**Background**

Facility operators clean shop floors, corridors and halls at night and between visitors, and find too few staff for it. They need a self-driving indoor floor cleaning robot that sweeps, vacuums, scrubs and dries hard floors, with a service dock that keeps it running unattended. The operator runs the machines and pays for their repairs.

**Goals**

- Scrub a path at least 250 mm wide at 0.8 m/s, and leave it dry.
- Sweep at least 30 mm beyond the body, along walls.
- Peak suction of at least 12 kPa.
- Work 2.2 hours per charge at an average of 450 W.
- Carry 10 kg of water and dirt: 5 kg clean, 5 kg dirty.
- Charge, take water and empty dirty water at the dock without staff.
- Let staff reach litter, dirty water and the main brushes without tools.
- Let staff push it by hand, with a grip 800 to 1,000 mm high. The grip must take a 150 N push and a 250 N lean.

**Constraints**

- Volume: 1,500 robots with docks a year.
- Works cost: at most 5,500 euros for robot and dock, with little money for tooling.
- Robot: passes a 700 mm door while sweeping, turns on the spot in a 1,000 mm corridor, at most 800 mm high and 70 kg empty.
- Ramps of 7 degrees: climb them, and hold there without power.
- People share the floor. The robot must stop when it touches anyone, stop before a stair edge, and have a stop control that halts all motion.
- Dock: at most 650 by 650 mm on the floor, without hoses and plug. The site gives 100 to 240 V mains, water on a G1/2 thread and a drain on G3/4. The dock may be bolted down.
- Indoor use on wet floors with neutral detergent.

# The design

**What the brief loads**

Empty, I budget 60 kg for the robot and 9 kg for the dock. With 10 kg of water and dirt the robot weighs 70 kg. A 7 degree ramp then asks 70 × 9.81 × sin 7° = 84 N. The 250 N lean acts 394 mm from the handle's pivots, so each pivot holds up to 250 × 0.394 / 2 = 49 N m.

The mass limit picks the battery. At 25.6 V and 40 Ah, lithium iron phosphate stores 1,024 Wh in 10 kg. Lead-acid at about 35 Wh/kg would weigh 29 kg and bring the robot to 79 kg.

**Wheels in the middle, a cleaning head on each side**

With the drive wheels in the middle, the side brushes sweep the largest circle: √(177² + 222²) + 117 = 401 mm radius, or 802 mm across. Drive wheels 200 mm further back would make it about 1,150 mm, too much for the corridor.

The dry roller runs ahead of the wheels and the wet roller behind them, followed by the squeegee. The drive wheels therefore roll on floor that is still dry, and the rear castors on floor that is dry again.

I considered a scrubbing disc. For the same 282 mm path, disc, sweeping hood, squeegee and two castors need 282 + 85 + 40 + 100 = 507 mm of a 510 mm body, with nothing left for lifts. Two 70 mm rollers under 85 mm hoods fit.

**Keeping the tyres on the floor**

With five points of support, rigid drive wheels would hang at the foot of a ramp. The castors touch 173 mm ahead of the axle and 224 mm behind it, so an 8 degree ramp, one degree more than the brief asks, opens a gap of 173 × tan 8° × 224/397 = 14 mm. Each wheel arm lets its wheel drop 16 mm and rise 8 mm. A spring and the wheel's own weight put about 185 N on each tyre.

The hub motors give 6 N m each on 165 mm tyres: 2 × 6 / 0.0825 = 145 N against the ramp's 84 N. Their spring-applied brakes hold the same 145 N without power. Direct drive needs no gearbox, chain or separate wheel bearing to maintain.

**Heads that float**

Each head slides on two guide rods and hangs on a self-locking Tr8 × 2 screw, rated 200 N, well above either head's weight. At work the nut goes right down and the head floats up to 17 mm above it. A nut fixed to the head could press it down and take weight off the castors.

The wet head weighs an estimated 4.4 kg. With a friction of 0.35 its roller needs 43 × 0.35 × 0.035 = 0.53 N m and has 1.6. The dry head, at 3.1 kg, needs 0.37 N m and has 0.42, which is a thin margin on an assumed friction, to be measured before release. The belt pulls 0.85 / 0.0095 = 89 N at rated torque, little for 608 bearings.

The drive shaft, belt and pulleys stay in the head. One thumb screw frees the cap at the other end, and the roller comes out downward.

**Two air paths**

One fan for both heads would draw wet air through the dust bag. So each path has its own 15 kPa fan. Wet air goes through the waste tank, where a ball float shuts the fan's pipe if water rises. Foam may be too light to lift the ball, so the detergent must foam little. Dry air goes through bag and filter in a bin that lifts straight out. Steel stubs on the heads slide through O-rings in the chassis, so no suction hose has to flex.

**Frame and covers at 1,500 a year**

The cost limit rules out press tools for the frame. Chassis, brackets and uprights are laser-cut steel, 2 to 5 mm thick and bent where needed, so a change costs a new file. The covers are injection moulded, since their double curves, bosses and seams would need much handwork in any other process. The tanks are rotomoulded polyethylene: hollow in one piece, with cheap moulds. They hold size only to about 1 per cent, so foam pads take up 5 mm gaps. Robot and dock share one control board, which doubles its volume to 3,000.

**People, stairs and the handle**

The skirt is the bumper. It slides back 4 mm and opens two switches. Two sensors read the floor about 460 mm ahead of the axle, some 290 mm before the front castor. The brakes alone stop the robot in 0.8² / (2 × 145/70) = 0.15 m. The stop button opens a contactor that cuts all drives and closes the brakes, while the computer stays on.

The handle is a 28 × 2 mm aluminium tube. At 49 N m it sees 49,000 / 992 = 49 MPa, and yields at about 170. It folds round the front and swings 160 degrees, to a grip height of 892 mm. A toothed lock holds it every 40 degrees.

**Reversing into the dock**

The front is taken: the side brushes stand 84 mm ahead of the skirt. So contacts, filler and drain are at the rear. The charge pads are sprung over 12 mm, and the water nozzle gives 3 mm each way. Power and water stay off until the robot presses a switch and asks by radio.

**Cables and hoses**

Battery current runs through the contactor to two drivers on the uprights. Cables to wheels and heads leave through two edged slots in the chassis and hang in loops that follow the travel. Water hoses have a 6 mm bore, and the robot's drain hose 25 mm.

**Assembly and service**

The chassis is built first, with castors, wheel arms and lifts beneath it. The heads are made on the bench and slid on their guides. Battery, uprights, clean tank, skirt, deck and shells follow, then handle, waste tank, bin and top. Rollers and side brushes come last, from below, the same way as in service. The battery is a workshop job.

**Check against the brief**

Cleaning: the scrubbed path is 282 mm, met, and the squeegee spans about 385 mm. Speed is met: 93 rpm on 165 mm tyres gives 0.8 m/s. Drying, and resistance to water and detergent, are to be tested. The brushes reach 39 mm past the skirt, and 34 mm past the sensing strips it still needs, met. Suction is 15 kPa at the fan, met there; at the floor it is to be tested.

Endurance: 1,024 / 450 = 2.28 hours, met on paper only, with a new battery and 3 per cent in hand. Aged to 80 per cent it gives 1.8 hours, a miss, so about 50 Ah are needed: 2.5 kg more, in a space still to be found. Two fans at their full 200 W would leave 50 W for everything else, so the computer throttles them to hold the average at 450 W; to be tested. Water is met: the clean tank holds 5.7 litres at its full sensor, 4.5 of them above the low one, and the waste tank 5.2 below its float, against 5 each. The pump can empty the clean tank in minutes, so the control board pulses it, and water will set the dock visits.

Size: 588 mm wide over the brushes, an 802 mm turning circle and 708 mm high over the stop button, within 700, 1,000 and 800 mm: all met. The mass of 60 kg is an estimate, to be weighed.

Ramps: the force is met. Grip on a wet ramp is to be tested, since a drooped wheel presses less.

Safety: the stop control is met. Stopping at stairs is met by calculation when driving forward on the level, with 0.29 − 0.15 = 0.14 m left for delays, to be tested on wet floor. Down a 7 degree ramp the brakes need 0.8² / (2 × (145 − 84)/70) = 0.37 m, so the computer must hold the robot to 0.5 m/s there, for 0.14 m. In reverse the rear sensors lead the castors by 40 mm at most, so the computer holds the robot to 0.1 m/s there, from which the brakes stop it in 0.1² / (2 × 145/70) = 0.0024 m, plus their delay. Contact sensing is missed at the sides, in reverse and above the skirt, because only the skirt senses and it slides only backward. Nor can 4 mm absorb a 0.15 m stop, so the computer slows the robot to the same 0.1 m/s where the distance sensors see people near. Whether the brakes' delay fits in the rest of the 4 mm is to be tested. Down the ramp this stop alone takes 5.7 mm, so the skirt needs more travel or a soft front. Pressure-sensing strips on the skirt's sides and back, the shells and the folded handle must stop the drives as well. At the sides they may be 5 mm thick, which leaves the brushes 39 − 5 = 34 mm of reach, and at the back they must keep clear of the dock's contacts, nozzle and drain coupling. How they pass the shells' seams and grips, and where their leads run, is to be worked out.

Handling: the grip height is met, and the grip's strength under the 150 N push by calculation: 150 × 0.266 / 2 = 20 N m puts 1,250 N on each lock, which even three of its nine teeth, with 1.6 × 2.7 mm of flat flank each, bear at 96 MPa, of the housing's 160. But against shut brakes or a doorstep the push tips the robot, with 150 × 0.892 = 134 N m against about 60 × 9.81 × 0.173 = 102, so the front castor must stand about 55 mm further forward, and the stair sensors must look as much further ahead to keep their margin. The 250 N lean is to be tested. If it met the pivots' small stop lugs first, it would dent them until the locks shared the load. The locks have 2 degrees of play, so the lugs' grooves run 3 degrees past the open position, and the locks take the lean first. At that stop, square teeth would miss their gaps by 0.3 mm, so the locks' teeth are tapered by 0.5 mm at their ends. This leaves 2.7 mm of straight tooth in the housing. The handle's weight turns it against the stop with about 1.1 N m, so to snap in there each lock needs 1.1 / 2 / 0.016 × tan 27° = 18 N before friction, and its spring gives about 15 N. The operator must therefore lift the handle slightly until both locks click. Whether they snap in surely then is to be tested too; until they do, a lean still comes on the lugs, so the lock springs must be stronger. With a flat battery, pushing by hand is missed: the brakes stay shut, and there is no hand release. The hub motors need brakes that a lever on the handle opens while it is held, and only with the handle swung out, since a collision could squeeze it on the folded one. They will cost more, and whether the release fits through the 12 mm axles is to be checked.

Service: litter and dirty water need no tools, met. Reaching the main brushes is missed: the rollers need no tools either, but the robot must be tipped or raised to let one out downward. Its 70 kg when loaded could crush someone, so each site needs a pedal-worked stand that lifts it and locks; where the stand takes hold is to be worked out. The side brushes need a key. The waste tank stays in and is cleaned through its 100 mm neck.

Dock: 552 by 585 mm and the site's connections, met. Unattended docking within 3 mm is to be tested. The wheel driver holds the wheels to rated torque there, because their peak push could bend the dock's struts.

Cost: not costed; parts and tools must be priced against the 5,500 euros. The laser-cut frame, rotomoulded tanks and shared board serve it; about 30 injection moulds, the sensing strips, the larger battery, the hand-released brakes and the lifting stand work against it.

**Open points**

The model below doesn't have these changes yet, and can't be released without them:

- Sensing strips and brake lever.
- Lifting stand and its hold on the robot.
- Larger battery, stronger lock springs, front castor and the stair sensors' aim further forward, softer or longer-moving skirt.

design.py (build123d, millimetres) builds the pieces and their assembly, and ends with product, the parts list, where each made piece names the folder of its shop programs. Part 1 of 6:

FILE: design.py
"""Floor cleaning robot with its service dock. The robot faces -y; its left side is +x."""
import math
from functools import cache

from build123d import *


WALL, DRAFT, CORE_DRAFT = 3, 1, 0.6  # mouldings
BLEND, SHUT_OFF_DRAFT, DIE_DRAFT = WALL / 2, 3.5, 2  # the radius in their inside corners; the lean where mould steel shuts on steel; shallow pockets of die castings
EDGE_BREAK = 0.3  # brushed onto the open cut edges of long sheet pieces
SLAB, PLATE, SHEET, SKIN = 5, 3, 2, 1.5  # steel gauges; each is bent on an inside radius of its own thickness
CLEAR = {3: 3.4, 4: 4.5, 5: 5.5, 6: 6.6, 8: 8.5, 10: 10.5}  # clearance holes, ISO 273
PILOT = {2.9: 2.3, 3.5: 2.8, 4.2: 3.3}  # cored holes for thread-forming screws
OVERSIZE, BARB = 0.08, 0.5  # of pressed and of snapped parts
CLINCH_HOLE, STUD_HOLE, STANDOFF_HOLE = {4: 5.4, 5: 6.4}, {3: 2.96, 4: 3.96}, 4.2  # for self-clinching nuts, studs and M3 standoffs
SIDES = (1, -1)
UP, DOWN, BACK, AHEAD, LEFT, RIGHT = (0, 0, 1), (0, 0, -1), (0, 1, 0), (0, -1, 0), (1, 0, 0), (-1, 0, 0)


def pairs(*points):
    """Each point and its twin on the other side of the robot."""
    return [(side * x, *rest) for x, *rest in points for side in SIDES]


# Skirt and scanner slot. A level is (height, half width, corner radius).
SKIRT = [(44, 255, 100), (176, 253, 98), (226, 249, 158)]
SKIRT_TOP, SKIRT_WALL = SKIRT[-1][0], 3.5
CORE_HALF, CORE_RADIUS = 228, 137  # the black wall in the slot
CORE_NOSE, CORE_FLANK_Y = (135, -150), -60  # it tapers to the front, out of the scanner's way
CEILING_Z, CEILING_HALF, LINER_LEDGE = 266, 245, 20
BRIDGE_Y, BRIDGE_X, BRIDGE_HOLE = (11, 49), 245, (5, 40, 249)  # diameter, y, z
SKIRT_SCREWS = pairs((60, -228), (237, -60), (237, 75), (60, 237))
BUMP, SKIRT_PAD, SKIRT_PEG = 4, 5, 8  # the skirt is the bumper: it slides back on nylon pads, along pegs of the liner
LINER_Z = SKIRT_TOP + 0.3
BUMPER_SWITCHES, BUMPER_EARS, PLUNGER_Z = pairs((105, -222)), 16, 9
CEILING_SCREWS = pairs((60, -138), (215, -30), (215, 85), (75, 215))
LIDAR_Y, LIDAR_SIZE, LIDAR_EARS = -195, (50, 50), 34

# Above the slot every outline is a square whose corner arcs have the same four centres.
CORNER = 80
SHELL = [(252, 252), (498, 206)]  # (height, half width)
FRONT_SHELL_Z, SHELL_TOP, SHELL_EDGE = 263, SHELL[1][0], 4
SHELL_SEAM, SEAM_GAP = [(10, 252), (6, 498)], 0.6  # (y, z)
FLANGE_HALF = 182  # inner edge of the flanges at the waist
WAIST_HALF, WAIST_TOP, WAIST_WALL, WAIST_SIDE_HOLE, WAIST_SIDE_SCREW = 200, 510, 2.5, 3.9, (-6, 503.5)  # y, z
HEAD = [(WAIST_TOP, 202), (661, 205)]
HEAD_TOP, HEAD_SEAM = HEAD[1][0], [(11, 510), (14, 661)]
FRONT_WAIST_SCREWS = pairs((72, -190), (158, -158), (190, -40))
REAR_WAIST_SCREWS = pairs((190, 35), (50, 190))
SCOOP_WIDTH, SCOOP_Z, SLIT = 154, 438, (84, 4)  # finger room behind the folded handle, and the sensor slit in its ledge
FILL_SCOOP_WIDTH, FILL_SCOOP_Z = 64, 426
GRIP_ANGLE, GRIP_WIDTH, GRIP_Z, GRIP_POCKET_Z, GRIP_POCKET_HALF = 22, 88, (446, 495), 418, 187
GRIP_FLOOR_SLOPE = 16  # the pocket's floor rises inward
GRIP_WALL, GRIP_SCREWS = 2.5, [(side * 33, z) for side in SIDES for z in (461, 483)]
GRIP_PLATE_X, GRIP_PLATE_Z, GRIP_PLATE_SIZE = 95, 472, (76, 34)
SONAR_HOLE, SONAR_FACE, SONAR_Z, SONAR_ANGLES = 22, 32, 305, (-82, -29)
UPPER_SONAR = (64, 547)  # y, z
VENT_Y, VENT_SIZE, VENT_ZS = 62, (38, 3.5), (627, 635, 643)
CAMERA_Z, CAMERA_WINDOW, CAMERA_LENS, CAMERA_RECESS = 626, (98, 34), (78, 16), 7
REAR_CAMERA_Z = 632

# Top
RING_HALF, RING_Z, TOP_Z, TOP_HALF = 208, 668, 689, 190
RIM_FLOOR, PANEL_Z, LED_WALL_HALF = HEAD_TOP + WALL, TOP_Z - WALL, 188
LED_Z, LED_WIDTH = RIM_FLOOR + BLEND, 5  # the strip lies above the blend at its wall's foot
PANEL_EDGE, LID_EDGE = -53, -51
SCREEN, SCREEN_Y = (154, 86), -125
STOP_AT, STOP_HOLE, STOP_TRAVEL = (128, -134), 16.2, 3
LID_SLOT, LID_SLOT_Y = (96, 6), 183
LID_AXIS, LID_OPEN = (-43, 682.5), 114  # y, z
HINGE_XS, HINGE_SEAT, HINGE_STUD_Z = (100, -100), 668, 678
HINGE_SCREWS, HINGE_STUDS = [(-20, 8), (-8, 22)], [(7, 10), (21, 26)]  # from the hinge's middle
RIM_STAYS, LID_STAYS, STAY_SEATS, EYELET_T = pairs((172, 78)), pairs((174, 108)), (671, 677), 0.8  # two cords take the lid's stop load
HATCH_HALF, HATCH_X, HATCH_Y = 180, 162, -16  # opening under the lid
RING_SCREWS = pairs((60, -197), (60, 197), (197, -70), (197, 60))
PANEL_SCREWS = pairs((50, -179), (105, -170), (165, -75), (60, -64))
SWITCH_AT, SWITCH_HOLE = (-68, 620), 19  # main switch in the rear wall
TOP_CABLE_HOLES = [(0, -168), STOP_AT]

# Handle: a 28 x 2 tube on two locking pivots
HANDLE_D, HANDLE_WALL, HANDLE_X, HANDLE_BEND = 28, 2, 225, 90
PIVOT_Y, PIVOT_Z, HANDLE_OPEN, HANDLE_STOP = 124, 626, 160, 163  # the stop lies beyond the locks' play, so that they take the load
HANDLE_KNEE_Y, HANDLE_GRIP = -68, (-240, 475)
SOCKET_D, SOCKET_END, SOCKET_FLOOR, CROSS_SCREW = 34, 68, 23, 55  # ahead of the pivot
BASE_D, BARREL_D, BUTTON_D = 44, 48, 30
BASE_X, BARREL_X, BUTTON_X = (165, 208), (208.3, 248), 252
LOCK_TEETH, LOCK_ROOT, LOCK_TIP, LOCK_X, LOCK_TRAVEL = 9, 29, 34, (204, 212), 5
LOCK_TAPER = (1, 27)  # length and angle of the teeth's ends, which lead them into their gaps as the handle is lifted off the stop
STOP_RADII, STOP_LUG = (19.1, 21.3), 12  # half the lug's angle
BASE_FLOOR_X, WEB_X, HUB_END, AXLE_D = 184, 216, 236, 12
BASE_PEG_PCD, BUTTON_LEG_R, BEZEL_X = 26, 11.5, 245
BEZEL_SEAT, BEZEL_LEDGE, BUTTON_FLANGE = 20.5, 19.8, 17.5  # radii

# Frame
CHASSIS_Z, CHASSIS_HALF, CHASSIS_FRONT, CHASSIS_RADIUS = 180, 246, -242, 112
CHASSIS_TOP = CHASSIS_Z + PLATE
STANDOFF = SKIRT_TOP - WALL - SKIRT_PAD - CHASSIS_TOP
UPRIGHT_X, UPRIGHT_Y, UPRIGHT_HALF, UPRIGHT_FOOT_HALF = 162, 20, 90, 65
UPRIGHT_FOOT_SCREWS = [(190, y) for y in (-52, 0, 52)]
UPRIGHT_TOP_SCREWS = [(174, y) for y in (-45, 0, 45)]
SHELF_Z, SHELF_SCREWS = 342, [(-80, 328), (80, 328)]  # y from the upright's middle, z
DRIVER_Z, DRIVER_SIZE, DRIVER_HOLES = 322, (140, 92, 30), (128, 60)
BOARD_Z, BOARD_SIZE, BOARD_HOLES, BOARD_T, BOARD_LIFT = 430, (130, 80), (120, 70), 2, 10  # the lift from the sheet's far face
BOARD_Y = -16  # board and converter stand so far ahead of the uprights' middle, clear of the grips' pockets
BOX_FLANGE = 4
SOCKETS = {"supply": (-44, -31), "converter": (-32.5, -31), "pump": (-20, -31), "water valve": (-9, -31), "drain valve": (2, -31), "contactor": (13, -31), "CAN": (26, -31), "lower sonars": (43, -31),
           "switch": (-44, 31), "light": (-31, 31), "stop": (-20, 31), "float": (-9, 31), "upper sonars": (8, 31), "cliff": (26, 31), "slit": (43, 31),
           "battery CAN": (57, -12), "bumper": (57, 12)}  # on the control board
DECK_Z, DECK_HALF = 493, 197
DECK_TOP = DECK_Z + SHEET
POST_AT, RIM_BRACKET_AT = (174, UPRIGHT_Y - 45), (174, 100)
BRACKET_SCREWS = pairs((174, UPRIGHT_Y), (174, UPRIGHT_Y + 45))
BEAM_Z, BEAM_WEB_Y, BEAM_HALF, BEAM_SCREWS = 70, -154.5, 170, pairs((20, -138), (85, -138), (150, -138))
FRONT_CASTOR, REAR_CASTOR, CASTOR_D, CASTOR_TRAIL = (0, -195), (110, 202), 50, 22
CASTOR_FOOT_SCREWS = pairs((22, -47))  # from the castor's stem
FRONT_CLIFF, REAR_CLIFF, CLIFF_D = pairs((45, -228)), pairs((160, 220)), 14
FAR_CLIFF, FAR_CLIFF_TURN, FAR_CLIFF_HOLE = (150, -213), 20, (14, 20)  # these look through the slot, 45 degrees down, at the floor ahead of each wheel
HARNESS_SLOTS, HARNESS_SLOT = pairs((150, 5)), (20, 66)
HARNESS_HOLES, CABLE_BUSH_D = [*pairs((105, -180)), (-175, 150)], 28.6
DECK_HOLES, DECK_BUSH_D = [(85, -152), (166, -86), (44, 168)], 20

# Drive wheels on sprung arms
WHEEL_D, WHEEL_WIDTH, WHEEL_X, WHEEL_AXLE, AXLE_FLATS = 165, 36, 194, 12, 10
WHEEL_Z = WHEEL_D / 2
ARM_T, ARM_HALF, ARM_PIVOT, ARM_WEB_Y, ARM_WEB_TOP = 4, 24, (110, 18), (-112, -82), 39.5  # from the wheel's centre
ARM_SPRING_Y, ARM_SWING = -97, (-4.2, 8.4)  # the wheel rises 8 and drops 16, as the foot of an 8 degree ramp asks
HANGER_X, HANGER_SCREWS, HANGER_DOWEL, PIN_D, DOWEL_D = 25.2, [(13, -12), (13, 12)], (13, 0), 10, 5
ARM_SPRING = dict(wire=2.2, outer=26, active_coils=13, free_length=126, fitted_length=CHASSIS_Z - WHEEL_Z - ARM_WEB_TOP)  # 185 N on each tyre; the castors carry the rest

# Side brushes
BRUSH_AT, BRUSH_RADIUS, TUFTS, TUFT_D = (177, -222), 117, 24, 3
HUB_D, HUB_Z, TUFT_ROOT, TUFT_TIP_Z = 40, (37, 65), (16.3, 43.5), 1.5
TUFT_ANGLE = 26  # of the tufts' holes; the floor bends each tip up by 6
BRUSH_MOTOR_PCD, BRUSH_SHAFT_END = 28, 53

# The two cleaning heads, each from the floor under its roller, with +y toward the guides between them
SWEEP_Y, WASH_Y, LIFT, DROP, FLOAT = -100, 55, 30, 12, 17  # at work the lead nut is right down, and the head floats above it on its own weight
GUIDE_Y = (WASH_Y - SWEEP_Y) / 2
ROLLER_D, ROLLER_HALF, ROLLER_HEX = 70, 141, 12
ROLLER_Z = ROLLER_D / 2
YOKE_X, YOKE_HALF_Y, YOKE_Z, HOOD_EDGE = 146, 42.5, 80, 15
YOKE_TOP = YOKE_Z + PLATE
GUIDE_XS, GUIDE_D, BUSH_LENGTH, BUSH_HOLES = (-115, 68), 12, 57, 16
LEAD_X, LEAD, NUT_HOLES, STEPPER_Z, STEPPER_HOLES = -25, 2, 8, 137, 31
CRADLE_SCREWS, CRADLE_DOWELS = [(x, y) for x in (-30, 30) for y in (-42, 42)], [(15, -42), (-15, 42)]
BEARING_X, BEARING_WIDTH, HOUSING_D, HOUSING_HOLES = 138.7, 7, 28, 18.5
DRIVE_HEX, IDLER_HEX = (-129, -118), (134.7, 124.7)  # root and tip of the two hexagons that carry a roller
ARCH_Z, CAP_PEGS, CAP_SCREW, PEG_D = 46, pairs((36.5, 54)), (-33, 68), 4  # y, z on the yoke's open leg
THROAT_HALF, THROAT_SLOT, THROAT_TOP, THROAT_SEAT, THROAT_SCREWS = 110, 6, 100, 103, [(x, y) for x in (-70, 70) for y in (-19, 19)]
BELT_PITCH, BELT_TEETH, BELT_WIDTH, PULLEY_TEETH, BELT_CENTRES = 3, 85, 9, (40, 20), 81.94  # HTD 3M
PULLEY_X, PULLEY_LENGTH, SHAFT_FLAT, FLAT_LENGTH = 152, 12.7, 3.5, 12  # the flats take the set screws
MOTOR_Z, MOTOR_PCD, BELT_SETTING = ROLLER_Z + BELT_CENTRES, 35, 2
MOTOR_FOOT_SCREWS = [(-125, -15), (-125, 15)]
HOOD_SCREWS = [(x, y) for x in (-105, 40) for y in (-30, 30)]
GUARD_SCREWS, GUARD_DEPTH = [(-34, 50), (34, 50)], 22
LIP_STUDS, LIP_Z, LIP_T, LIP_SPAN = (-120, -40, 40, 120), 22, 2, ((-139, 139), (1, 29))
SPRAY_AT, SPRAY_D, SPRAY_INLET, SPRAY_JETS = (30, 69), 8, (161, 105), range(-120, 121, 40)
SQUEEGEE_R, SQUEEGEE_Y, SQUEEGEE_ANGLE, SQUEEGEE_Z = 700, 140, 16, (14, 42)
SQUEEGEE_GAP, SQUEEGEE_BOLTS, SQUEEGEE_BOLT_Z, BLADE_T = 20, (-14, -8.5, -3, 3, 8.5, 14), 26, 2
CARRIER_X, CARRIER_HOLES, CARRIER_Y, CARRIER_Z = 70, 12, (86, 136), 54

# Air and water
DUCT_D, DUCT_WALL, STUB_TOP, SLEEVE_HOLES, SLEEVE_SOCKET = 32, 2, 208, 27, (60, 82)
DRY_DUCT, DRY_DECK, WET_DUCT, DRY_TURN, WET_TURN = (0, SWEEP_Y), (105, SWEEP_Y), (0, SQUEEGEE_Y), 45, 90  # the turns of their sleeves' ears
WET_FAN, DRY_FAN, FAN_TURNS, FAN_EARS, FAN_OUTLET, EAR_TURN = (-102, -120), (100, 152), (15, 190), 43, 60, 135
TANK_WALL, TANK_EDGE, GROMMET_HOLE = 5, 10, 38
TANK_GAP, TANK_PAD = 5, (120, 20, 7)  # a rotomoulding holds 1 per cent; foam takes up the gap
CLEAN_TANK = ((TANK_GAP - UPRIGHT_X, UPRIGHT_X - TANK_GAP), (-75, 109), (SHELF_Z + SHEET, DECK_Z - TANK_GAP))
CLEAN_PORTS, CLEAN_PORT_D = [(-115, 363), (-95, 468), (-125, 468)], 12  # x, z: outlet, inlet, and the overflow, which is also its vent
LEVEL_SENSORS, OVERFLOW_AT = [(x, CLEAN_TANK[1][0], z) for x, z in ((20, 458), (-90, 372))], (-155, 168)  # full and low
FILLER_AT, FILLER_D = (100, 45), 60  # under the dust bin, for filling and rinsing by hand
WASTE_TANK, WASTE_NECK, NECK_D, NECK_TOP, NECK_BORE = ((-150, 48), (-158, 174), (DECK_TOP, 656)), (-28, 95), 124, 670, 100
WASTE_DRAIN, DRAIN_EARS, STANDPIPE_TOP, FLOAT_AT = (-60, 138), 32, 626, (-105, 15)
WET_RISER_TOP, RISER_PORT_Z, RISER_PORT_D = 638, 618, 22
BIN, BIN_INLET_Z, BIN_PEGS, BIN_PEG_D = ((54, 150), (-10, 172), (DECK_TOP, 655)), 625, [(70, 95), (134, 95)], 5
RISER_BEND, ELBOW_BEND, BIN_GASKET = 64, 48, (26, 46, 5)  # bore, outside, thickness
DRAIN_Y, VALVE_EARS, PUMP_AT, PUMP_EARS = 200, pairs((30, 226)), (-100, 186), 46
WATER_VALVE_AT, WATER_VALVE_EARS = (-100, 129), 32
BATTERY_SIZE, BATTERY_Y, BATTERY_SCREWS = (280, 170, 150), 23, pairs((150, -45), (150, 90))
CONTACTOR_AT, CONTACTOR_EARS = (100, 185), 38
COMPUTER_Y, COMPUTER_EARS = -182, 76

# The dock, from the floor under the middle of its tower's front
DOCK_Y = 901
TRAY_HALF, TRAY_Y, TRAY_TOP, TRAY_CORNER, TRAY_KNEE_Y, TRAY_LIP, TRAY_EDGE = 276, (-399, 167), 24, 62, -40, 2.5, 1.5
BASIN_HALF, BASIN_END, BASIN_CORNER, BASIN_Z, SUMP_Y, SUMP_Z = 262, -18, 85, 8, -146, 5.5
TOWER_HALF, TOWER_DEPTH, TOWER_TOP, TOWER_DRAFT, TOWER_EDGE, TOWER_WALL = 173, 167, 678, 0.75, 12, 3.5
BOSS_FOOT = [(96, 609), (119, 586), (119, 490), (73, 418)]
BOSS_FACE, BOSS_Y, BOSS_BLEND = [(66, 588), (78, 572), (78, 514), (37, 444)], -56, 5
BLOCK_Z, BLOCK_SIZE, BLOCK_Y = 543, (104, 75), (-102, -79)
COLLAR_SIZE, COLLAR_Y, COLLAR_WEB_Y, POCKET_Y, BLOCK_TRAVEL, COLLAR_POSTS = (98, 68), (-85, -32), -42, -20, 12, 33
CONTACT_ZS, CONTACT_SLOT, CONTACT_DEPTH, CONTACT_WIDTH = (558, 528), (46, 20), 18, 36
PAD_SIZE, PAD_STUDS, TERMINAL_SLEEVE = (40, 14), [(-14, 0), (14, 0)], (4.3, 8, 4)  # bore, outside, length
NOZZLE_Z, NOZZLE_D, NOZZLE_LENGTH, NOZZLE_HOLE, GROMMET_LIP = 461, 14, 44, 16, 2
COUPLING_Z, COUPLING_SIZE, COUPLING_LENGTH = 180, (72, 45), 39
DRAIN_SOCKET, DRAIN_TAIL = (32, 26), 19  # bore and depth of the socket behind the slit, and the bore of the dock's drain hoses
CODE_Z, CODE_SIZE = 640, (161, 45)
DOCK_STOP_Y, DOCK_LAMP_Y, DOCK_LAMP_D = 56, 126, 8
DOCK_GRIP, DOCK_GRIP_SIZE = (97, 592), (106, 45)  # y, z
DOCK_VENT, DOCK_VENT_PITCH, DOCK_VENT_GRID = (99, 439), (13, 7), (8, 11)
UPPER_DOOR, LOWER_DOOR, DOOR_LEDGE = ((37, 144), (248, 354)), ((34, 151), (27, 212)), 7
LATCHES, LATCH_HOLE = [(54, 117), (131, 117)], (25, 44)
MAGNET_SIZE = (8, 1)  # behind the upper door
TOWER_SCREW_Y, TOWER_SIDE_SCREWS, TOWER_TOP_SCREWS = 158, (49, 345, 640), (-146, 146)
STRUT_X, STRUT_Y, STRUT_Z = 130, 60, 131
DOCK_FOOT_SCREWS, DOCK_ANCHORS = pairs((STRUT_X, STRUT_Y), (STRUT_X, 140)), pairs((90, 62))  # two M8 anchors of the site hold it to the floor
CHARGER_AT, CHARGER_HOLES, DOCK_BOARD_AT = (70, 470), (90, 232), (-85, 540)  # x, z
DOCK_PUMP_AT, DOCK_VALVE_AT, DOCK_SWITCH_AT, RADIO_AT = (21, 164), (-85, 310), (-120, 620), (-115, 385)
MAINS_AT, EARTHS, WATER_IN_AT, WATER_OUT_AT = (110, 290), [(60, 285), (135, 195)], (-125, 235), (-110, DOCK_PUMP_AT[1])  # x, z
MAINS_COVER, COVER_DEPTH, COVER_SCREWS = ((0, 140), (262, 374)), 60, [(-8, 355), (120, 254)]  # x, z
PRESENCE_Z, PRESENCE_HOLE = BLOCK_Z + 22, 10  # the block works this switch when the robot pushes it
BLOCK_SPRING = dict(wire=1.2, outer=16, active_coils=4, free_length=28, fitted_length=POCKET_Y - COLLAR_WEB_Y)
LOCK_SPRING = dict(wire=1.4, outer=20, active_coils=4, free_length=28, fitted_length=LOCK_X[0] - BASE_FLOOR_X)

# The robot's rear fittings meet the dock's when its rear castors stand in the sump
DOCKED_RISE = 6
BLADE_ZS, FILL_Z, DRAIN_Z = [z - DOCKED_RISE for z in CONTACT_ZS], NOZZLE_Z - DOCKED_RISE, COUPLING_Z - DOCKED_RISE
BLADE_SCREWS, BLADE_TERMINAL, FILL_D = [(-12, 14), (12, 14)], (0, 14), 24


# ---------------------------------------------------------------- features

ON_BASE = (Align.CENTER, Align.CENTER, Align.MIN)
CUT, KEEP = Mode.SUBTRACT, Mode.INTERSECT


def tan(degrees):
    return math.tan(math.radians(degrees))


def polar(radius, degrees):
    return radius * math.cos(math.radians(degrees)), radius * math.sin(math.radians(degrees))


def between(rows, value):
    """The second column of two rows, where the first column is at value."""
    (a, p), (b, q) = rows
    return p + (q - p) * (value - a) / (b - a)


def grid(size):
    return [(i * size[0] / 2, j * size[1] / 2) for i in SIDES for j in SIDES]


def square_holes(middle, pcd):
    return [(middle[0] + u, middle[1] + v) for u, v in (polar(pcd / 2, 45 + 90 * k) for k in range(4))]


def at(point, z=UP, x=None):
    """A place whose own z points that way."""
    return Plane(Vector(*point), x_dir=x or (BACK if abs(Vector(z).normalized().X) > 0.99 else Vector(LEFT) - Vector(z).normalized() * Vector(z).normalized().X), z_dir=z).location


def within(places, inner):
    return [place * p for place in places for p in inner]


def level(z):
    return Plane.XY.offset(z)


def facing(y):
    """The x-z plane at y; it looks ahead."""
    return Plane.XZ.offset(-y)


def block(x, y, z, mode=Mode.ADD):
    """A box over three spans."""
    with Locations((sum(x) / 2, sum(y) / 2, sum(z) / 2)):
        return Box(abs(x[1] - x[0]), abs(y[1] - y[0]), abs(z[1] - z[0]), mode=mode)


def bosses(d, points, length, along=UP, taper=0, mode=Mode.ADD):
    """Round bosses that start at the points and narrow by their taper."""
    with Locations(*[at(p, along) for p in points]):
        if taper:
            return Cone(d / 2, d / 2 - length * tan(taper), length, align=ON_BASE, mode=mode)
        return Cylinder(d / 2, length, align=ON_BASE, mode=mode)


def holes(d, points, depth, along=DOWN, taper=0):
    return bosses(d, points, depth, along, taper, CUT)


def bores(d, places, length):
    """Holes through a wall, each square to its place."""
    with Locations(*places):
        return Cylinder(d / 2, length, mode=CUT)


def on(z, points):
    return [(x, y, z) for x, y in points]


def turned(*profile, mode=Mode.ADD):
    """Revolves (radius, height) points about z."""
    with BuildSketch(Plane.XZ) as section:
        Polygon(*profile, align=None)
    return revolve(section.sketch, Axis.Z, mode=mode)


def outline(plane, corners):
    """A sketch through corners (u, v) or (u, v, radius)."""
    with BuildSketch(plane) as sketch:
        points = [c[:2] for c in corners]
        area = sum(a[0] * b[1] - a[1] * b[0] for a, b in zip(points, points[1:] + points[:1]))
        Polygon(*(points if area > 0 else points[::-1]), align=None)
        for u, v, radius in (c for c in corners if len(c) > 2):
            fillet(sketch.vertices().sort_by_distance((u, v, 0))[0], radius)
    return sketch.sketch


def panel(plane, u, v, radius):
    """A sketch of a rounded rectangle over two spans."""
    with BuildSketch(plane) as sketch:
        with Locations((sum(u) / 2, sum(v) / 2)):
            RectangleRounded(u[1] - u[0], v[1] - v[0], radius)
    return sketch.sketch


def centred(plane, size, radius, grow=0, middle=(0, 0)):
    return panel(plane, *[(m - s / 2 - grow, m + s / 2 + grow) for m, s in zip(middle, size)], radius + grow)


def oval(plane, size, grow=0, middle=(0, 0)):
    with BuildSketch(plane) as sketch:
        with Locations(middle):
            SlotOverall(size[0] + 2 * grow, size[1] + 2 * grow)
    return sketch.sketch


def square(z, half, radius=None):
    """The body's outline at a height."""
    return panel(level(z), (-half, half), (-half, half), radius or half - CORNER)


def drafted(section, length, angle=DRAFT, mode=Mode.ADD, edge=0):
    """Extrudes a sketch, narrowing by a draft angle; edge is the radius round its far end."""
    neutral = Plane(section.face().center(), z_dir=section.face().normal_at() * length)
    with BuildPart() as body:
        extrude(section, length)
        draft(body.faces().filter_by(neutral, reverse=True), neutral, angle)
        if edge:
            fillet(body.faces().sort_by(Axis(neutral.origin, neutral.z_dir))[-1].edges(), edge)
    return add(body.part, mode=mode)


def hull(low, high, mode=Mode.ADD, edge=0):
    """The body's outline between two levels."""
    return drafted(square(*low), high[0] - low[0], math.degrees(math.atan2(low[1] - high[1], high[0] - low[0])), mode, edge)


def edges_at(builder, z):
    """The edges that lie at a height."""
    return builder.edges().filter_by(lambda e: all(abs((e @ k).Z - z) < 0.01 for k in (0, 0.5, 1)))


def folded(plane, path, t, width, mode=Mode.ADD, inside=1):
    """Sheet of thickness t along a centre line in the plane, half the width to each side of it; the inside radius is so many thicknesses."""
    with BuildSketch(plane) as section:
        with BuildLine():
            FilletPolyline(*path, radius=(inside + 0.5) * t)
        trace(line_width=t)
    return extrude(section.sketch.clean(), width / 2, both=True, mode=mode)


def brushed_strip(blank):
    """A strip of sheet with the edges round both its sides broken."""
    with BuildPart() as strip:
        add(blank)
        chamfer([edge for side in strip.faces().sort_by(SortBy.AREA)[-2:] for edge in side.outer_wire().edges()], EDGE_BREAK)
    return strip.part


def sunk_blend(radius, way, middle=(0, 0)):
    """The blend at a spigot's root, sunk into the seating face at z = 0 so that the seat stays flat; way is the side that the material lies on."""
    section = outline(Plane.XZ, [(radius, 0), (radius, way * 0.9, 0.8), (radius + 1.2, way * 0.9, 1), (radius + 2.6, 0)])
    return revolve(Pos(*middle) * section, Axis((*middle, 0), UP), mode=CUT)


def tube(path, d, wall):
    """Sweeps a tube's section along a path."""
    with BuildSketch(Plane(path @ 0, z_dir=path % 0)) as section:
        Circle(d / 2)
        Circle(d / 2 - wall, mode=CUT)
    return sweep(section.sketch, path)


# ---------------------------------------------------------------- the robot's covers

def shell_half(z):
    return between(SHELL, z)


def head_half(z):
    return between(HEAD, z)


def on_wall(rows, z, angle, side=1, along=0):
    """A place on a tapered wall, looking out; angle runs round the corner arc from the side (0) to the front (-90) or the rear (90)."""
    x, y = polar(between(rows, z) - CORNER, angle)
    nx, ny = polar(1, angle)
    lean = (rows[0][1] - rows[1][1]) / (rows[1][0] - rows[0][0])
    return at((side * (CORNER + x), along or math.copysign(CORNER, angle) + y, z), (side * nx, ny, lean))


def on_end(rows, z, way):
    """A place in the middle of the front (way -1) or rear (1) wall, looking out, with its y upward."""
    lean = (rows[0][1] - rows[1][1]) / (rows[1][0] - rows[0][0])
    return at((0, way * between(rows, z), z), (0, way, lean), (-way, 0, 0))


def scoop_wall(z):
    """Rows of an upright wall that drops from the shell's top edge to z."""
    return [(z, SHELL[1][1] + (SHELL_TOP - z) * tan(DRAFT) - 0.5), (SHELL_TOP, SHELL[1][1] - 0.5)]


LOWER_SONARS = [on_wall(SHELL, SONAR_Z, angle, side) for angle in SONAR_ANGLES for side in SIDES]
UPPER_SONARS = [on_wall(HEAD, UPPER_SONAR[1], 0, side, UPPER_SONAR[0]) for side in SIDES]
WAIST_SIDES = [on_wall([(SHELL_TOP, WAIST_HALF + 0.3), (WAIST_TOP, WAIST_HALF)], WAIST_SIDE_SCREW[1], 0, side, WAIST_SIDE_SCREW[0]) for side in SIDES]
CAMERA_PLACE, REAR_CAMERA_PLACE = on_end(HEAD, CAMERA_Z, -1), on_end(HEAD, REAR_CAMERA_Z, 1)
BLADE_PLACES = [on_end(HEAD, z, 1) for z in BLADE_ZS]
BLADE_SCREW_PLACES = within(BLADE_PLACES, [Pos(*p) for p in BLADE_SCREWS])
SWITCH_PLACE = on_end(HEAD, SWITCH_AT[1], 1) * Pos(SWITCH_AT[0])
FILL_PLACE = on_end(scoop_wall(FILL_SCOOP_Z), FILL_Z, 1)
GRIP_PLACES = [Location((side * CORNER, CORNER, 0), (0, 0, 90 - side * (90 - GRIP_ANGLE))) for side in SIDES]
SLIT_Y = -shell_half(SCOOP_Z) + 6


def beyond_seam(seam, way):
    """All that lies ahead of (way -1) or behind (1) a seam's gap."""
    rows = [(z, y + way * SEAM_GAP / 2) for y, z in seam]
    with BuildPart() as room:
        extrude(outline(Plane.YZ, [(between(rows, 200), 200), (way * 400, 200), (way * 400, 750), (between(rows, 750), 750)]), 400, both=True)
    return room.part


def spout_window():
    """For the drain spout."""
    with BuildPart() as window:
        bosses(27, [(0, SKIRT[0][1] + 40, DRAIN_Z)], 50, AHEAD, 0.6)
    return window.part


def make_skirt():
    with BuildPart() as skirt:
        (z0, half0, r0), (z1, half1, r1), (z2, half2, r2) = SKIRT
        loft([square(*row) for row in SKIRT], ruled=True)
        loft([square(z0, half0 - SKIRT_WALL, r0 - SKIRT_WALL), square(z1 - 1, half1 - SKIRT_WALL, r1 - SKIRT_WALL), square(z2 - WALL, half2 - SKIRT_WALL, r2 - 2 * SKIRT_WALL)], ruled=True, mode=CUT)
        extrude(square(z2, CORE_HALF, CORE_RADIUS), -SKIRT_WALL, mode=CUT)
        for k, (x, y) in enumerate(SKIRT_SCREWS):  # the front pair of slots guides and stops it; the others allow for shrinkage
            middle, play = (x, y - BUMP / 2), (0.6, 0.1) if k < 2 else (2, 2)
            if abs(y) > abs(x):
                extrude(centred(level(z2), (24, 24), 6, middle=(x, y - math.copysign(5, y))), -WALL)
            extrude(centred(level(z2), (SKIRT_PEG + play[0], SKIRT_PEG + BUMP + play[1]), SKIRT_PEG / 2, middle=middle), -SKIRT_WALL, mode=CUT)
        add(spout_window(), mode=CUT)
    return skirt.part


def core_outline(z, inset):
    (x, y), half = CORE_NOSE, CORE_HALF - inset
    left = [(x - 0.42 * inset, y + inset, 40 - inset), (half, CORE_FLANK_Y + 0.42 * inset, 40 - inset), (half, half, CORE_RADIUS - inset)]
    return outline(level(z), left + [(-u, v, r) for u, v, r in left[::-1]])


def liner_core(inset, top, mode=Mode.ADD, edge=0):
    """The wall in the slot with its two side bridges, or the room inside them."""
    drafted(core_outline(LINER_Z, inset), top - LINER_Z, mode=mode, edge=edge)
    drafted(panel(level(LINER_Z), (inset - BRIDGE_X, BRIDGE_X - inset), (BRIDGE_Y[0] + inset, BRIDGE_Y[1] - inset), 5 - 0.8 * inset), top - LINER_Z - 4, mode=mode, edge=edge)


BRIDGE_HOLES = [at((side * (BRIDGE_X - 2), *BRIDGE_HOLE[1:]), (side, 0, 0)) for side in SIDES]


def make_slot_liner(drilled=True):
    with BuildPart() as liner:
        extrude(square(LINER_Z, SKIRT[-1][1] - 1.5, SKIRT[-1][2] - 1.5), WALL)
        liner_core(0, CEILING_Z)
        fillet(liner.faces().filter_by(Plane.XY).sort_by(Axis.Z)[1].inner_wires()[0].edges(), BLEND)
        liner_core(WALL, CEILING_Z - WALL, CUT, BLEND)
        extrude(core_outline(CEILING_Z, LINER_LEDGE), -WALL, mode=CUT)
        extrude(panel(level(CEILING_Z), (-45, 45), (190, 220), 8), -WALL, mode=CUT)  # drain hose
        bosses(8, on(CEILING_Z - WALL, CEILING_SCREWS), 9, DOWN, DRAFT)
        holes(PILOT[3.5], on(CEILING_Z, CEILING_SCREWS), 12)
        bosses(SKIRT_PEG, on(LINER_Z, SKIRT_SCREWS), LINER_Z - SKIRT_TOP + WALL, DOWN, CORE_DRAFT)
        holes(CLEAR[4], on(LINER_Z + WALL, SKIRT_SCREWS), 3 * WALL)
        holes(50, [(0, LIDAR_Y, LINER_Z)], WALL, UP)
        if drilled:
            bores(BRIDGE_HOLE[0], BRIDGE_HOLES, 2 * WALL)
    return liner.part


def scoop(width, z, way, grow=0):
    """The notch that sets an upright wall and a ledge into the front (way -1) or the rear (1); its ends run out at 45 degrees."""
    def plan(h):
        half, y = width / 2 + grow * tan(22.5) + (h - z) * 0.05, between(scoop_wall(z), h) - grow
        left = [(half, way * y, 6 + grow), (half + 40, way * (y + 40))]
        return outline(level(h), left + [(-u, *rest) for u, *rest in left[::-1]])
    with BuildPart() as notch:
        loft([plan(z - grow), plan(SHELL_TOP + 1)], ruled=True)
    return notch.part


def grip_pocket(grow=0):
    """The pocket in a rear corner, about the corner's centre, with its middle along x."""
    back, mouth, floor = GRIP_POCKET_HALF - CORNER - grow, shell_half(GRIP_POCKET_Z) - CORNER, GRIP_POCKET_Z - grow
    with BuildPart() as pocket:
        loft([panel(level(z), (60, 200), (-half, half), 2) for z, half in ((floor, GRIP_WIDTH / 2 + grow + 0.4), (SHELL_TOP + 1, GRIP_WIDTH / 2 + grow + 1.6))], ruled=True)
        knee = floor + (mouth - back) * tan(GRIP_FLOOR_SLOPE)
        turned((0, floor), (mouth + 1, floor), (back + (SHELL_TOP - knee) * tan(DRAFT), knee), (back - 2 * tan(DRAFT), SHELL_TOP + 2), (0, SHELL_TOP + 2), mode=CUT)
        fillet(pocket.edges().filter_by(lambda e: (e @ 0.5).Z < SHELL_TOP and (e @ 0.5).X < (back + mouth) / 2), BLEND + grow)
    return pocket.part


@cache
def shell_body(inset, bottom):
    """The tapered body; with an inset, the room inside it."""
    top, pockets = SHELL_TOP - inset, [place * grip_pocket(inset) for place in GRIP_PLACES]
    scoops = [scoop(SCOOP_WIDTH, SCOOP_Z, -1, inset), scoop(FILL_SCOOP_WIDTH, FILL_SCOOP_Z, 1, inset)]
    with BuildPart() as body:
        hull((bottom, shell_half(bottom) - inset), (top, shell_half(top) - inset), edge=0 if inset else SHELL_EDGE)
        add(pockets, mode=CUT)
        if inset:  # the pockets take the robot's weight when it is lifted, so they blend into wall and flange
            fillet([*body.edges(Select.NEW), *edges_at(body, top)], BLEND)
        add(scoops, mode=CUT)
        if inset:
            fillet(body.edges(Select.NEW), BLEND)
    return body.part


def shell_half_of(bottom, way, screws):
    """One of the two tapered shells, with its top flange and the ribs that stand on the ceiling plate."""
    foot = CEILING_Z + SKIN
    with BuildPart() as shell:
        add(shell_body(0, bottom))
        add(shell_body(WALL, bottom), mode=CUT)
        extrude(square(SHELL_TOP, FLANGE_HALF), -WALL, mode=CUT)
        holes(CLEAR[4], on(SHELL_TOP, screws), WALL)
        for place in [Location((x, 0, 0), (0, 0, way * 90)) for x in (-70, 70)] + [Location((0, way * 70, 0), (0, 0, turn)) for turn in (0, 180)]:
            sections = [(foot, 238, 0.6), (foot + 30, 237.5, 0.9)]
            loft([place * outline(level(z), [(inner, -t), (shell_half(z) - 1.5, -t), (shell_half(z) - 1.5, t), (inner, t)]) for z, inner, t in sections + [(foot + 48, 237.1, 1.1)]], ruled=True)
        add(beyond_seam(SHELL_SEAM, way), mode=KEEP)
    return shell.part


def make_front_shell(drilled=True):
    with BuildPart() as shell:
        add(shell_half_of(FRONT_SHELL_Z, -1, FRONT_WAIST_SCREWS))
        extrude(oval(level(SCOOP_Z), SLIT, middle=(0, SLIT_Y)), -WALL, mode=CUT)
        if drilled:
            bores(SONAR_HOLE, LOWER_SONARS, 16)
    return shell.part


def grip_screw_places(radius):
    """Places on a cone about the corner's centre, for screws along the grip's x."""
    return [at((math.sqrt(radius(z) ** 2 - y ** 2), y, z), LEFT) for y, z in GRIP_SCREWS]


GRIP_SEATS = grip_screw_places(lambda z: shell_half(z) - CORNER - 2.6)
GRIP_PLATE = at((GRIP_PLATE_X, 0, GRIP_PLATE_Z), (1, 0, tan(CORE_DRAFT)), BACK)  # it leans with its pads' draft
GRIP_SCREW_PLACES = [Location(seat.position, GRIP_PLATE.orientation) for seat in GRIP_SEATS]


def grip_pads():
    """A rib on each side of the screws seats the grip's plate inside the rear shell."""
    with BuildPart() as pads:
        for y in sorted({y + side * 3.7 for y, z in GRIP_SCREWS for side in SIDES}):
            drafted(panel(level(SHELL_TOP - 1), (GRIP_PLATE_X - (SHELL_TOP - 1 - GRIP_PLATE_Z) * tan(CORE_DRAFT), GRIP_POCKET_HALF - CORNER), (y - 1.2, y + 1.2), 0.8), -46, CORE_DRAFT)
        bosses(2 * (GRIP_POCKET_HALF - CORNER - 1), [(0, 0, GRIP_POCKET_Z)], 80, mode=KEEP)
    return pads.part


def bridge_notch():
    with BuildPart() as notch:
        extrude(outline(Plane.YZ, [(0, SHELL[0][0]), (BRIDGE_Y[1] + 4, SHELL[0][0]), (BRIDGE_Y[1] + 1, FRONT_SHELL_Z), (0, FRONT_SHELL_Z)]), 270, both=True)
    return notch.part


def make_rear_shell(drilled=True):
    with BuildPart() as shell:
        add(shell_half_of(SHELL[0][0], 1, REAR_WAIST_SCREWS))
        add(bridge_notch(), mode=CUT)
        add([place * grip_pads() for place in GRIP_PLACES])
        if drilled:
            bores(FILL_D + 0.5, [FILL_PLACE], 12)
            bores(CLEAR[4], within(GRIP_PLACES, GRIP_SEATS), 70)
    return shell.part


def make_corner_grip():
    """A curved plate, flush with the shell; fingers go under it to lift the robot."""
    (z0, z1), t = GRIP_Z, GRIP_WALL
    radius = lambda z: shell_half(z) - CORNER
    with BuildPart() as grip:
        turned((radius(z0) - t, z0), (radius(z0), z0), (radius(z1), z1), (radius(z1) - t, z1))
        extrude(centred(Plane.YZ, (GRIP_WIDTH, z1 - z0 - 1), 3, middle=(0, (z0 + z1) / 2)), 150, mode=KEEP)
        bosses(10.4, [seat.position + Vector(4, 0, 0) for seat in GRIP_SEATS], 33, RIGHT, DRAFT)
        turned((radius(z0), z0), (150, z0), (150, z1), (radius(z1), z1), mode=CUT)
        bosses(2 * (GRIP_POCKET_HALF - CORNER + 80 * tan(DRAFT)), [(0, 0, SHELL_TOP - 80)], 90, UP, DRAFT, CUT)
        holes(6, [seat.position for seat in GRIP_SEATS], 10, LEFT, -DRAFT)
        holes(3.2, [seat.position for seat in GRIP_SEATS], 32, RIGHT, -CORE_DRAFT)
    return grip.part


def make_grip_plate():
    """Takes the grip's screws inside the shell."""
    with BuildPart() as plate:
        extrude(centred(Plane.XY, GRIP_PLATE_SIZE, 2), -PLATE)
        holes(3, on(0, [tuple(Plane(GRIP_PLATE).to_local_coords(seat.position))[:2] for seat in GRIP_SEATS]), PLATE)
    return plate.part


def make_waist_ring(drilled=True):
    screws, t = FRONT_WAIST_SCREWS + REAR_WAIST_SCREWS, WAIST_WALL
    room = (SHELL_TOP, WAIST_HALF + 0.3 - t), (WAIST_TOP - t, WAIST_HALF - t)
    with BuildPart() as ring:
        hull((SHELL_TOP, WAIST_HALF + 0.3), (WAIST_TOP, WAIST_HALF))
        hull(*room, mode=CUT, edge=t / 2)
        with BuildPart(mode=CUT):  # flat seats for the tie mounts
            hull(*room)
            extrude(centred(level(SHELL_TOP), (2 * WAIST_HALF, 22), 1, middle=(0, WAIST_SIDE_SCREW[0] + 4)), WAIST_TOP - SHELL_TOP, mode=KEEP)
        extrude(square(WAIST_TOP, FLANGE_HALF), -t, mode=CUT)
        bosses(9, on(WAIST_TOP - t, screws), WAIST_TOP - t - SHELL_TOP, DOWN, DRAFT)
        holes(CLEAR[4], on(WAIST_TOP, screws), WAIST_TOP - SHELL_TOP, DOWN, -CORE_DRAFT)
        if drilled:
            bores(WAIST_SIDE_HOLE, WAIST_SIDES, 3 * t)
    return ring.part


def head_body(inset):
    """The body above the waist; with an inset, the room inside it."""
    with BuildPart() as body:
        hull((WAIST_TOP + inset, head_half(WAIST_TOP + inset) - inset), (HEAD_TOP, head_half(HEAD_TOP) - inset))
        if inset:
            fillet(edges_at(body, WAIST_TOP + inset), BLEND)
    return body.part


def head_half_of(way, screws):
    with BuildPart() as shell:
        add(head_body(0))
        add(head_body(WALL), mode=CUT)
        extrude(square(WAIST_TOP, FLANGE_HALF), WALL, mode=CUT)
        holes(CLEAR[4], on(WAIST_TOP, screws), WALL, UP)
        add(beyond_seam(HEAD_SEAM, way), mode=KEEP)
    return shell.part


def band_window():
    with BuildPart() as window:
        drafted(oval(facing(-HEAD[1][1] - 20), CAMERA_WINDOW, 0.9, (0, CAMERA_Z)), -26, 2)
    return window.part


def make_band():
    with BuildPart() as band:
        add(head_half_of(-1, FRONT_WAIST_SCREWS))
        add(band_window(), mode=CUT)
    return band.part


def side_windows(side):
    """Vents and pivot hole in one side of the upper rear shell."""
    outside = Plane.YZ.offset(side * 225)
    with BuildPart() as windows:
        for z in VENT_ZS:
            drafted(oval(outside, VENT_SIZE, 0.4, (VENT_Y, z)), -side * 26)
        bosses(BASE_D + 2.6, [(side * 225, PIVOT_Y, PIVOT_Z)], 44, (-side, 0, 0), DRAFT)
    return windows.part


def blade_slots():
    with BuildPart() as slots:
        for z in BLADE_ZS:
            drafted(centred(facing(225), (CONTACT_WIDTH + 1.6, PLATE + 4), 1, middle=(0, z + 1.3)), 28)
    return slots.part


def make_upper_rear_shell(drilled=True):
    with BuildPart() as shell:
        add(head_half_of(1, REAR_WAIST_SCREWS))
        add([side_windows(side) for side in SIDES] + [blade_slots()], mode=CUT)
        if drilled:
            bores(SONAR_HOLE, [*UPPER_SONARS, REAR_CAMERA_PLACE], 12)
            bores(CLEAR[4], BLADE_SCREW_PLACES, 12)
            bores(SWITCH_HOLE, [SWITCH_PLACE], 12)
    return shell.part


def make_camera_bezel():
    """z = 0 is the band's outer face; the flange is bonded to the band's inner face."""
    t = 2
    with BuildPart() as bezel:
        drafted(oval(level(-WALL), CAMERA_WINDOW), WALL)
        extrude(oval(level(-WALL), CAMERA_WINDOW, 7), -t)
        drafted(oval(level(-WALL - t), CAMERA_WINDOW, -2), WALL - CAMERA_RECESS, 14)
        drafted(oval(Plane.XY, CAMERA_WINDOW, -1.5), -CAMERA_RECESS, 26, CUT)
        extrude(oval(level(-CAMERA_RECESS), CAMERA_LENS), -t, mode=CUT)
    return bezel.part


def hinge_points(points):
    return [(x + u, LID_AXIS[0] + v) for x in HINGE_XS for u, v in points]


RIM_SCREWS = pairs(POST_AT, RIM_BRACKET_AT)

def make_top_rim():
    t, lip = 2.5, HEAD[1][1] - WALL - 0.4
    with BuildPart() as rim:
        hull((HEAD_TOP, RING_HALF), (RING_Z, RING_HALF - 0.2))
        hull((RIM_FLOOR, RING_HALF - t - 0.2), (RING_Z, RING_HALF - t), mode=CUT)
        hull((RIM_FLOOR, LED_WALL_HALF), (PANEL_Z, LED_WALL_HALF - 0.3))  # carries the LED strip, the panel and the lid
        hull((RIM_FLOOR, LED_WALL_HALF - 2.4), (PANEL_Z, LED_WALL_HALF - 2.1), mode=CUT)
        fillet(edges_at(rim, RIM_FLOOR), BLEND)
        extrude(outline(Plane.YZ, [(-55, 670), (-31, 670), (-29, PANEL_Z), (-57, PANEL_Z)]), 195, both=True, mode=CUT)  # the lid's edge dips here
        for turn in (0, 90, 180, 270):  # tongues inside the band
            drafted(Rot(0, 0, turn) * centred(level(HEAD_TOP), (80, 2), 0.5, middle=(0, lip - 1)), -6)
        with BuildSketch(level(HEAD_TOP)):
            RectangleRounded(2 * HATCH_HALF, 2 * HATCH_HALF, HATCH_HALF - CORNER)
            with Locations((0, HATCH_Y + 110)):
                RectangleRounded(2 * HATCH_X, 220, 12, mode=KEEP)
        extrude(amount=WALL, mode=CUT)
        bosses(7, on(RIM_FLOOR, hinge_points(HINGE_SCREWS)), HINGE_SEAT - RIM_FLOOR, UP, DRAFT)
        bosses(7, on(RIM_FLOOR, RIM_STAYS), STAY_SEATS[0] - RIM_FLOOR, UP, DRAFT)
        for d, points in ((PILOT[2.9], hinge_points(HINGE_SCREWS) + RIM_STAYS), (CLEAR[5], RIM_SCREWS), (3.9, RING_SCREWS + PANEL_SCREWS), (26, TOP_CABLE_HOLES)):
            holes(d, on(HEAD_TOP, points), STAY_SEATS[0] - HEAD_TOP, UP, -CORE_DRAFT * (d == PILOT[2.9]))
    return rim.part


def ring_body(inset, top):
    """The light ring's rounded outside, or the room under it."""
    half = RING_HALF - 0.2 - inset
    with BuildPart() as body:
        hull((RING_Z, half), (top, half - (top - RING_Z) * tan(2)))
        fillet(body.edges().group_by(Axis.Z)[-1], 13 - inset)
    return body.part


def make_light_ring():
    t = 2.5
    with BuildPart() as ring:
        add(ring_body(0, TOP_Z))
        add(ring_body(t, TOP_Z - t), mode=CUT)
        extrude(square(TOP_Z, TOP_HALF + 0.5), -t, mode=CUT)
        bosses(7, on(TOP_Z - t + 0.6, RING_SCREWS), TOP_Z - t + 0.6 - RIM_FLOOR, DOWN, DRAFT)
        holes(PILOT[3.5] + 0.1, on(RIM_FLOOR, RING_SCREWS), 20, UP, CORE_DRAFT)
    return ring.part


def make_screen_panel():
    with BuildPart() as plate:
        extrude(square(PANEL_Z, TOP_HALF), WALL)
        block((-200, 200), (-200, PANEL_EDGE), (PANEL_Z, TOP_Z), KEEP)
        extrude(centred(level(PANEL_Z), SCREEN, 1, 0.4, (0, SCREEN_Y)), WALL, mode=CUT)
        holes(STOP_HOLE, [(*STOP_AT, TOP_Z)], WALL)
        bosses(7, on(PANEL_Z, PANEL_SCREWS), PANEL_Z - RIM_FLOOR, DOWN, DRAFT)
        holes(PILOT[3.5] + 0.1, on(RIM_FLOOR, PANEL_SCREWS), PANEL_Z - RIM_FLOOR, UP, CORE_DRAFT)
    return plate.part


def make_lid():
    with BuildPart() as lid:
        extrude(square(PANEL_Z, TOP_HALF), WALL)
        block((-200, 200), (LID_EDGE, 200), (PANEL_Z, TOP_Z), KEEP)
        extrude(oval(level(PANEL_Z), LID_SLOT, middle=(0, LID_SLOT_Y)), WALL, mode=CUT)
        for y, length in ((-5, 340), (60, 340), (125, 310)):  # ribs
            drafted(oval(level(PANEL_Z), (length, 1.8), middle=(0, y)), -5)
        bosses(8, on(PANEL_Z, hinge_points(HINGE_STUDS)), PANEL_Z - HINGE_STUD_Z, DOWN, DRAFT)
        holes(4, on(HINGE_STUD_Z, hinge_points(HINGE_STUDS)), PANEL_Z - HINGE_STUD_Z, UP)
        bosses(7, on(PANEL_Z, LID_STAYS), PANEL_Z - STAY_SEATS[1], DOWN, DRAFT)
        holes(PILOT[2.9], on(STAY_SEATS[1], LID_STAYS), PANEL_Z - STAY_SEATS[1] + 0.5, UP)
    return lid.part


# ---------------------------------------------------------------- handle. The pivot's pieces lie along z, with z = 0 in the robot's middle and x ahead

def pivot_place(side):
    return at((0, PIVOT_Y, PIVOT_Z), (side, 0, 0), AHEAD)


HANDLE_PATH = [(HANDLE_X, PIVOT_Y - SOCKET_FLOOR, PIVOT_Z), (HANDLE_X, HANDLE_KNEE_Y, PIVOT_Z), (HANDLE_X, *HANDLE_GRIP)]
HANDLE_PATH += [(-x, y, z) for x, y, z in HANDLE_PATH[::-1]]


def make_handle():
    with BuildPart() as handle:
        with BuildLine() as path:
            FilletPolyline(*HANDLE_PATH, radius=HANDLE_BEND)
        tube(path.wire(), HANDLE_D, HANDLE_WALL)
        holes(PILOT[4.2], [(-260, PIVOT_Y - CROSS_SCREW, PIVOT_Z)], 520, LEFT)
    return handle.part


def lock_outline(z, grow=0):
    with BuildSketch(level(z)) as teeth:
        Circle(LOCK_ROOT / 2 + grow)
        with PolarLocations(LOCK_TIP / 2 - 3, LOCK_TEETH):
            RectangleRounded(6 + 2 * grow, 6 + 2 * grow, 1 + grow)
    return teeth.sketch


def stop_sector(z, half_angle, grow, mode=Mode.ADD):
    """The base's lug, or the housing's groove whose ends stop the handle."""
    (r0, r1), height = STOP_RADII, 2.8
    lean = height * tan(DIE_DRAFT)
    section = outline(Plane.XZ, [(r0 - grow, z), (r1 + grow, z), (r1 + grow - lean, z + height), (r0 - grow + lean, z + height)])
    return revolve(Rot(0, 0, -half_angle) * section, Axis.Z, 2 * half_angle, mode=mode)


def make_pivot_base():
    z0, z1 = BASE_X
    with BuildPart() as base:
        bosses(BASE_D, [(0, 0, z1)], z1 - z0, DOWN, DRAFT)
        block((-BASE_D / 2 - 0.05, -BASE_D / 2 + 1), (-2.2, 2.2), (z1 - 2.9, z1))  # pad for the gate
        holes(2 * 18.8, [(0, 0, z0)], BASE_FLOOR_X - 4 - z0, UP, DRAFT)
        bosses(15, [(0, 0, BASE_FLOOR_X - 4)], BASE_FLOOR_X - 4 - z0, DOWN, DRAFT)
        pegs = square_holes((0, 0), BASE_PEG_PCD)
        bosses(7.4, on(BASE_FLOOR_X - 4, pegs), BASE_FLOOR_X - 4 - z0, DOWN, DRAFT)
        bosses(5.8, on(z0, pegs), PLATE, DOWN)
        stop_sector(z1, STOP_LUG, 0)
        drafted(lock_outline(z1, 0.4), BASE_FLOOR_X - z1, 0.6, CUT)
        holes(CLEAR[8], [(0, 0, BASE_FLOOR_X)], BASE_FLOOR_X - z0, DOWN, -DRAFT)
    return base.part


def socket_core():
    """The tube's seat in the pivot housing."""
    with BuildPart() as seat:
        bosses(HANDLE_D + 0.9, [(SOCKET_END, 0, HANDLE_X)], SOCKET_END, RIGHT, 0.5)
        holes(2 * SOCKET_FLOOR, [(0, 0, BARREL_X[0])], BARREL_X[1] - BARREL_X[0], UP)
    return seat.part


def button_slots(grow):
    return [(0, side * BUTTON_LEG_R) for side in SIDES], 4 + 2 * grow
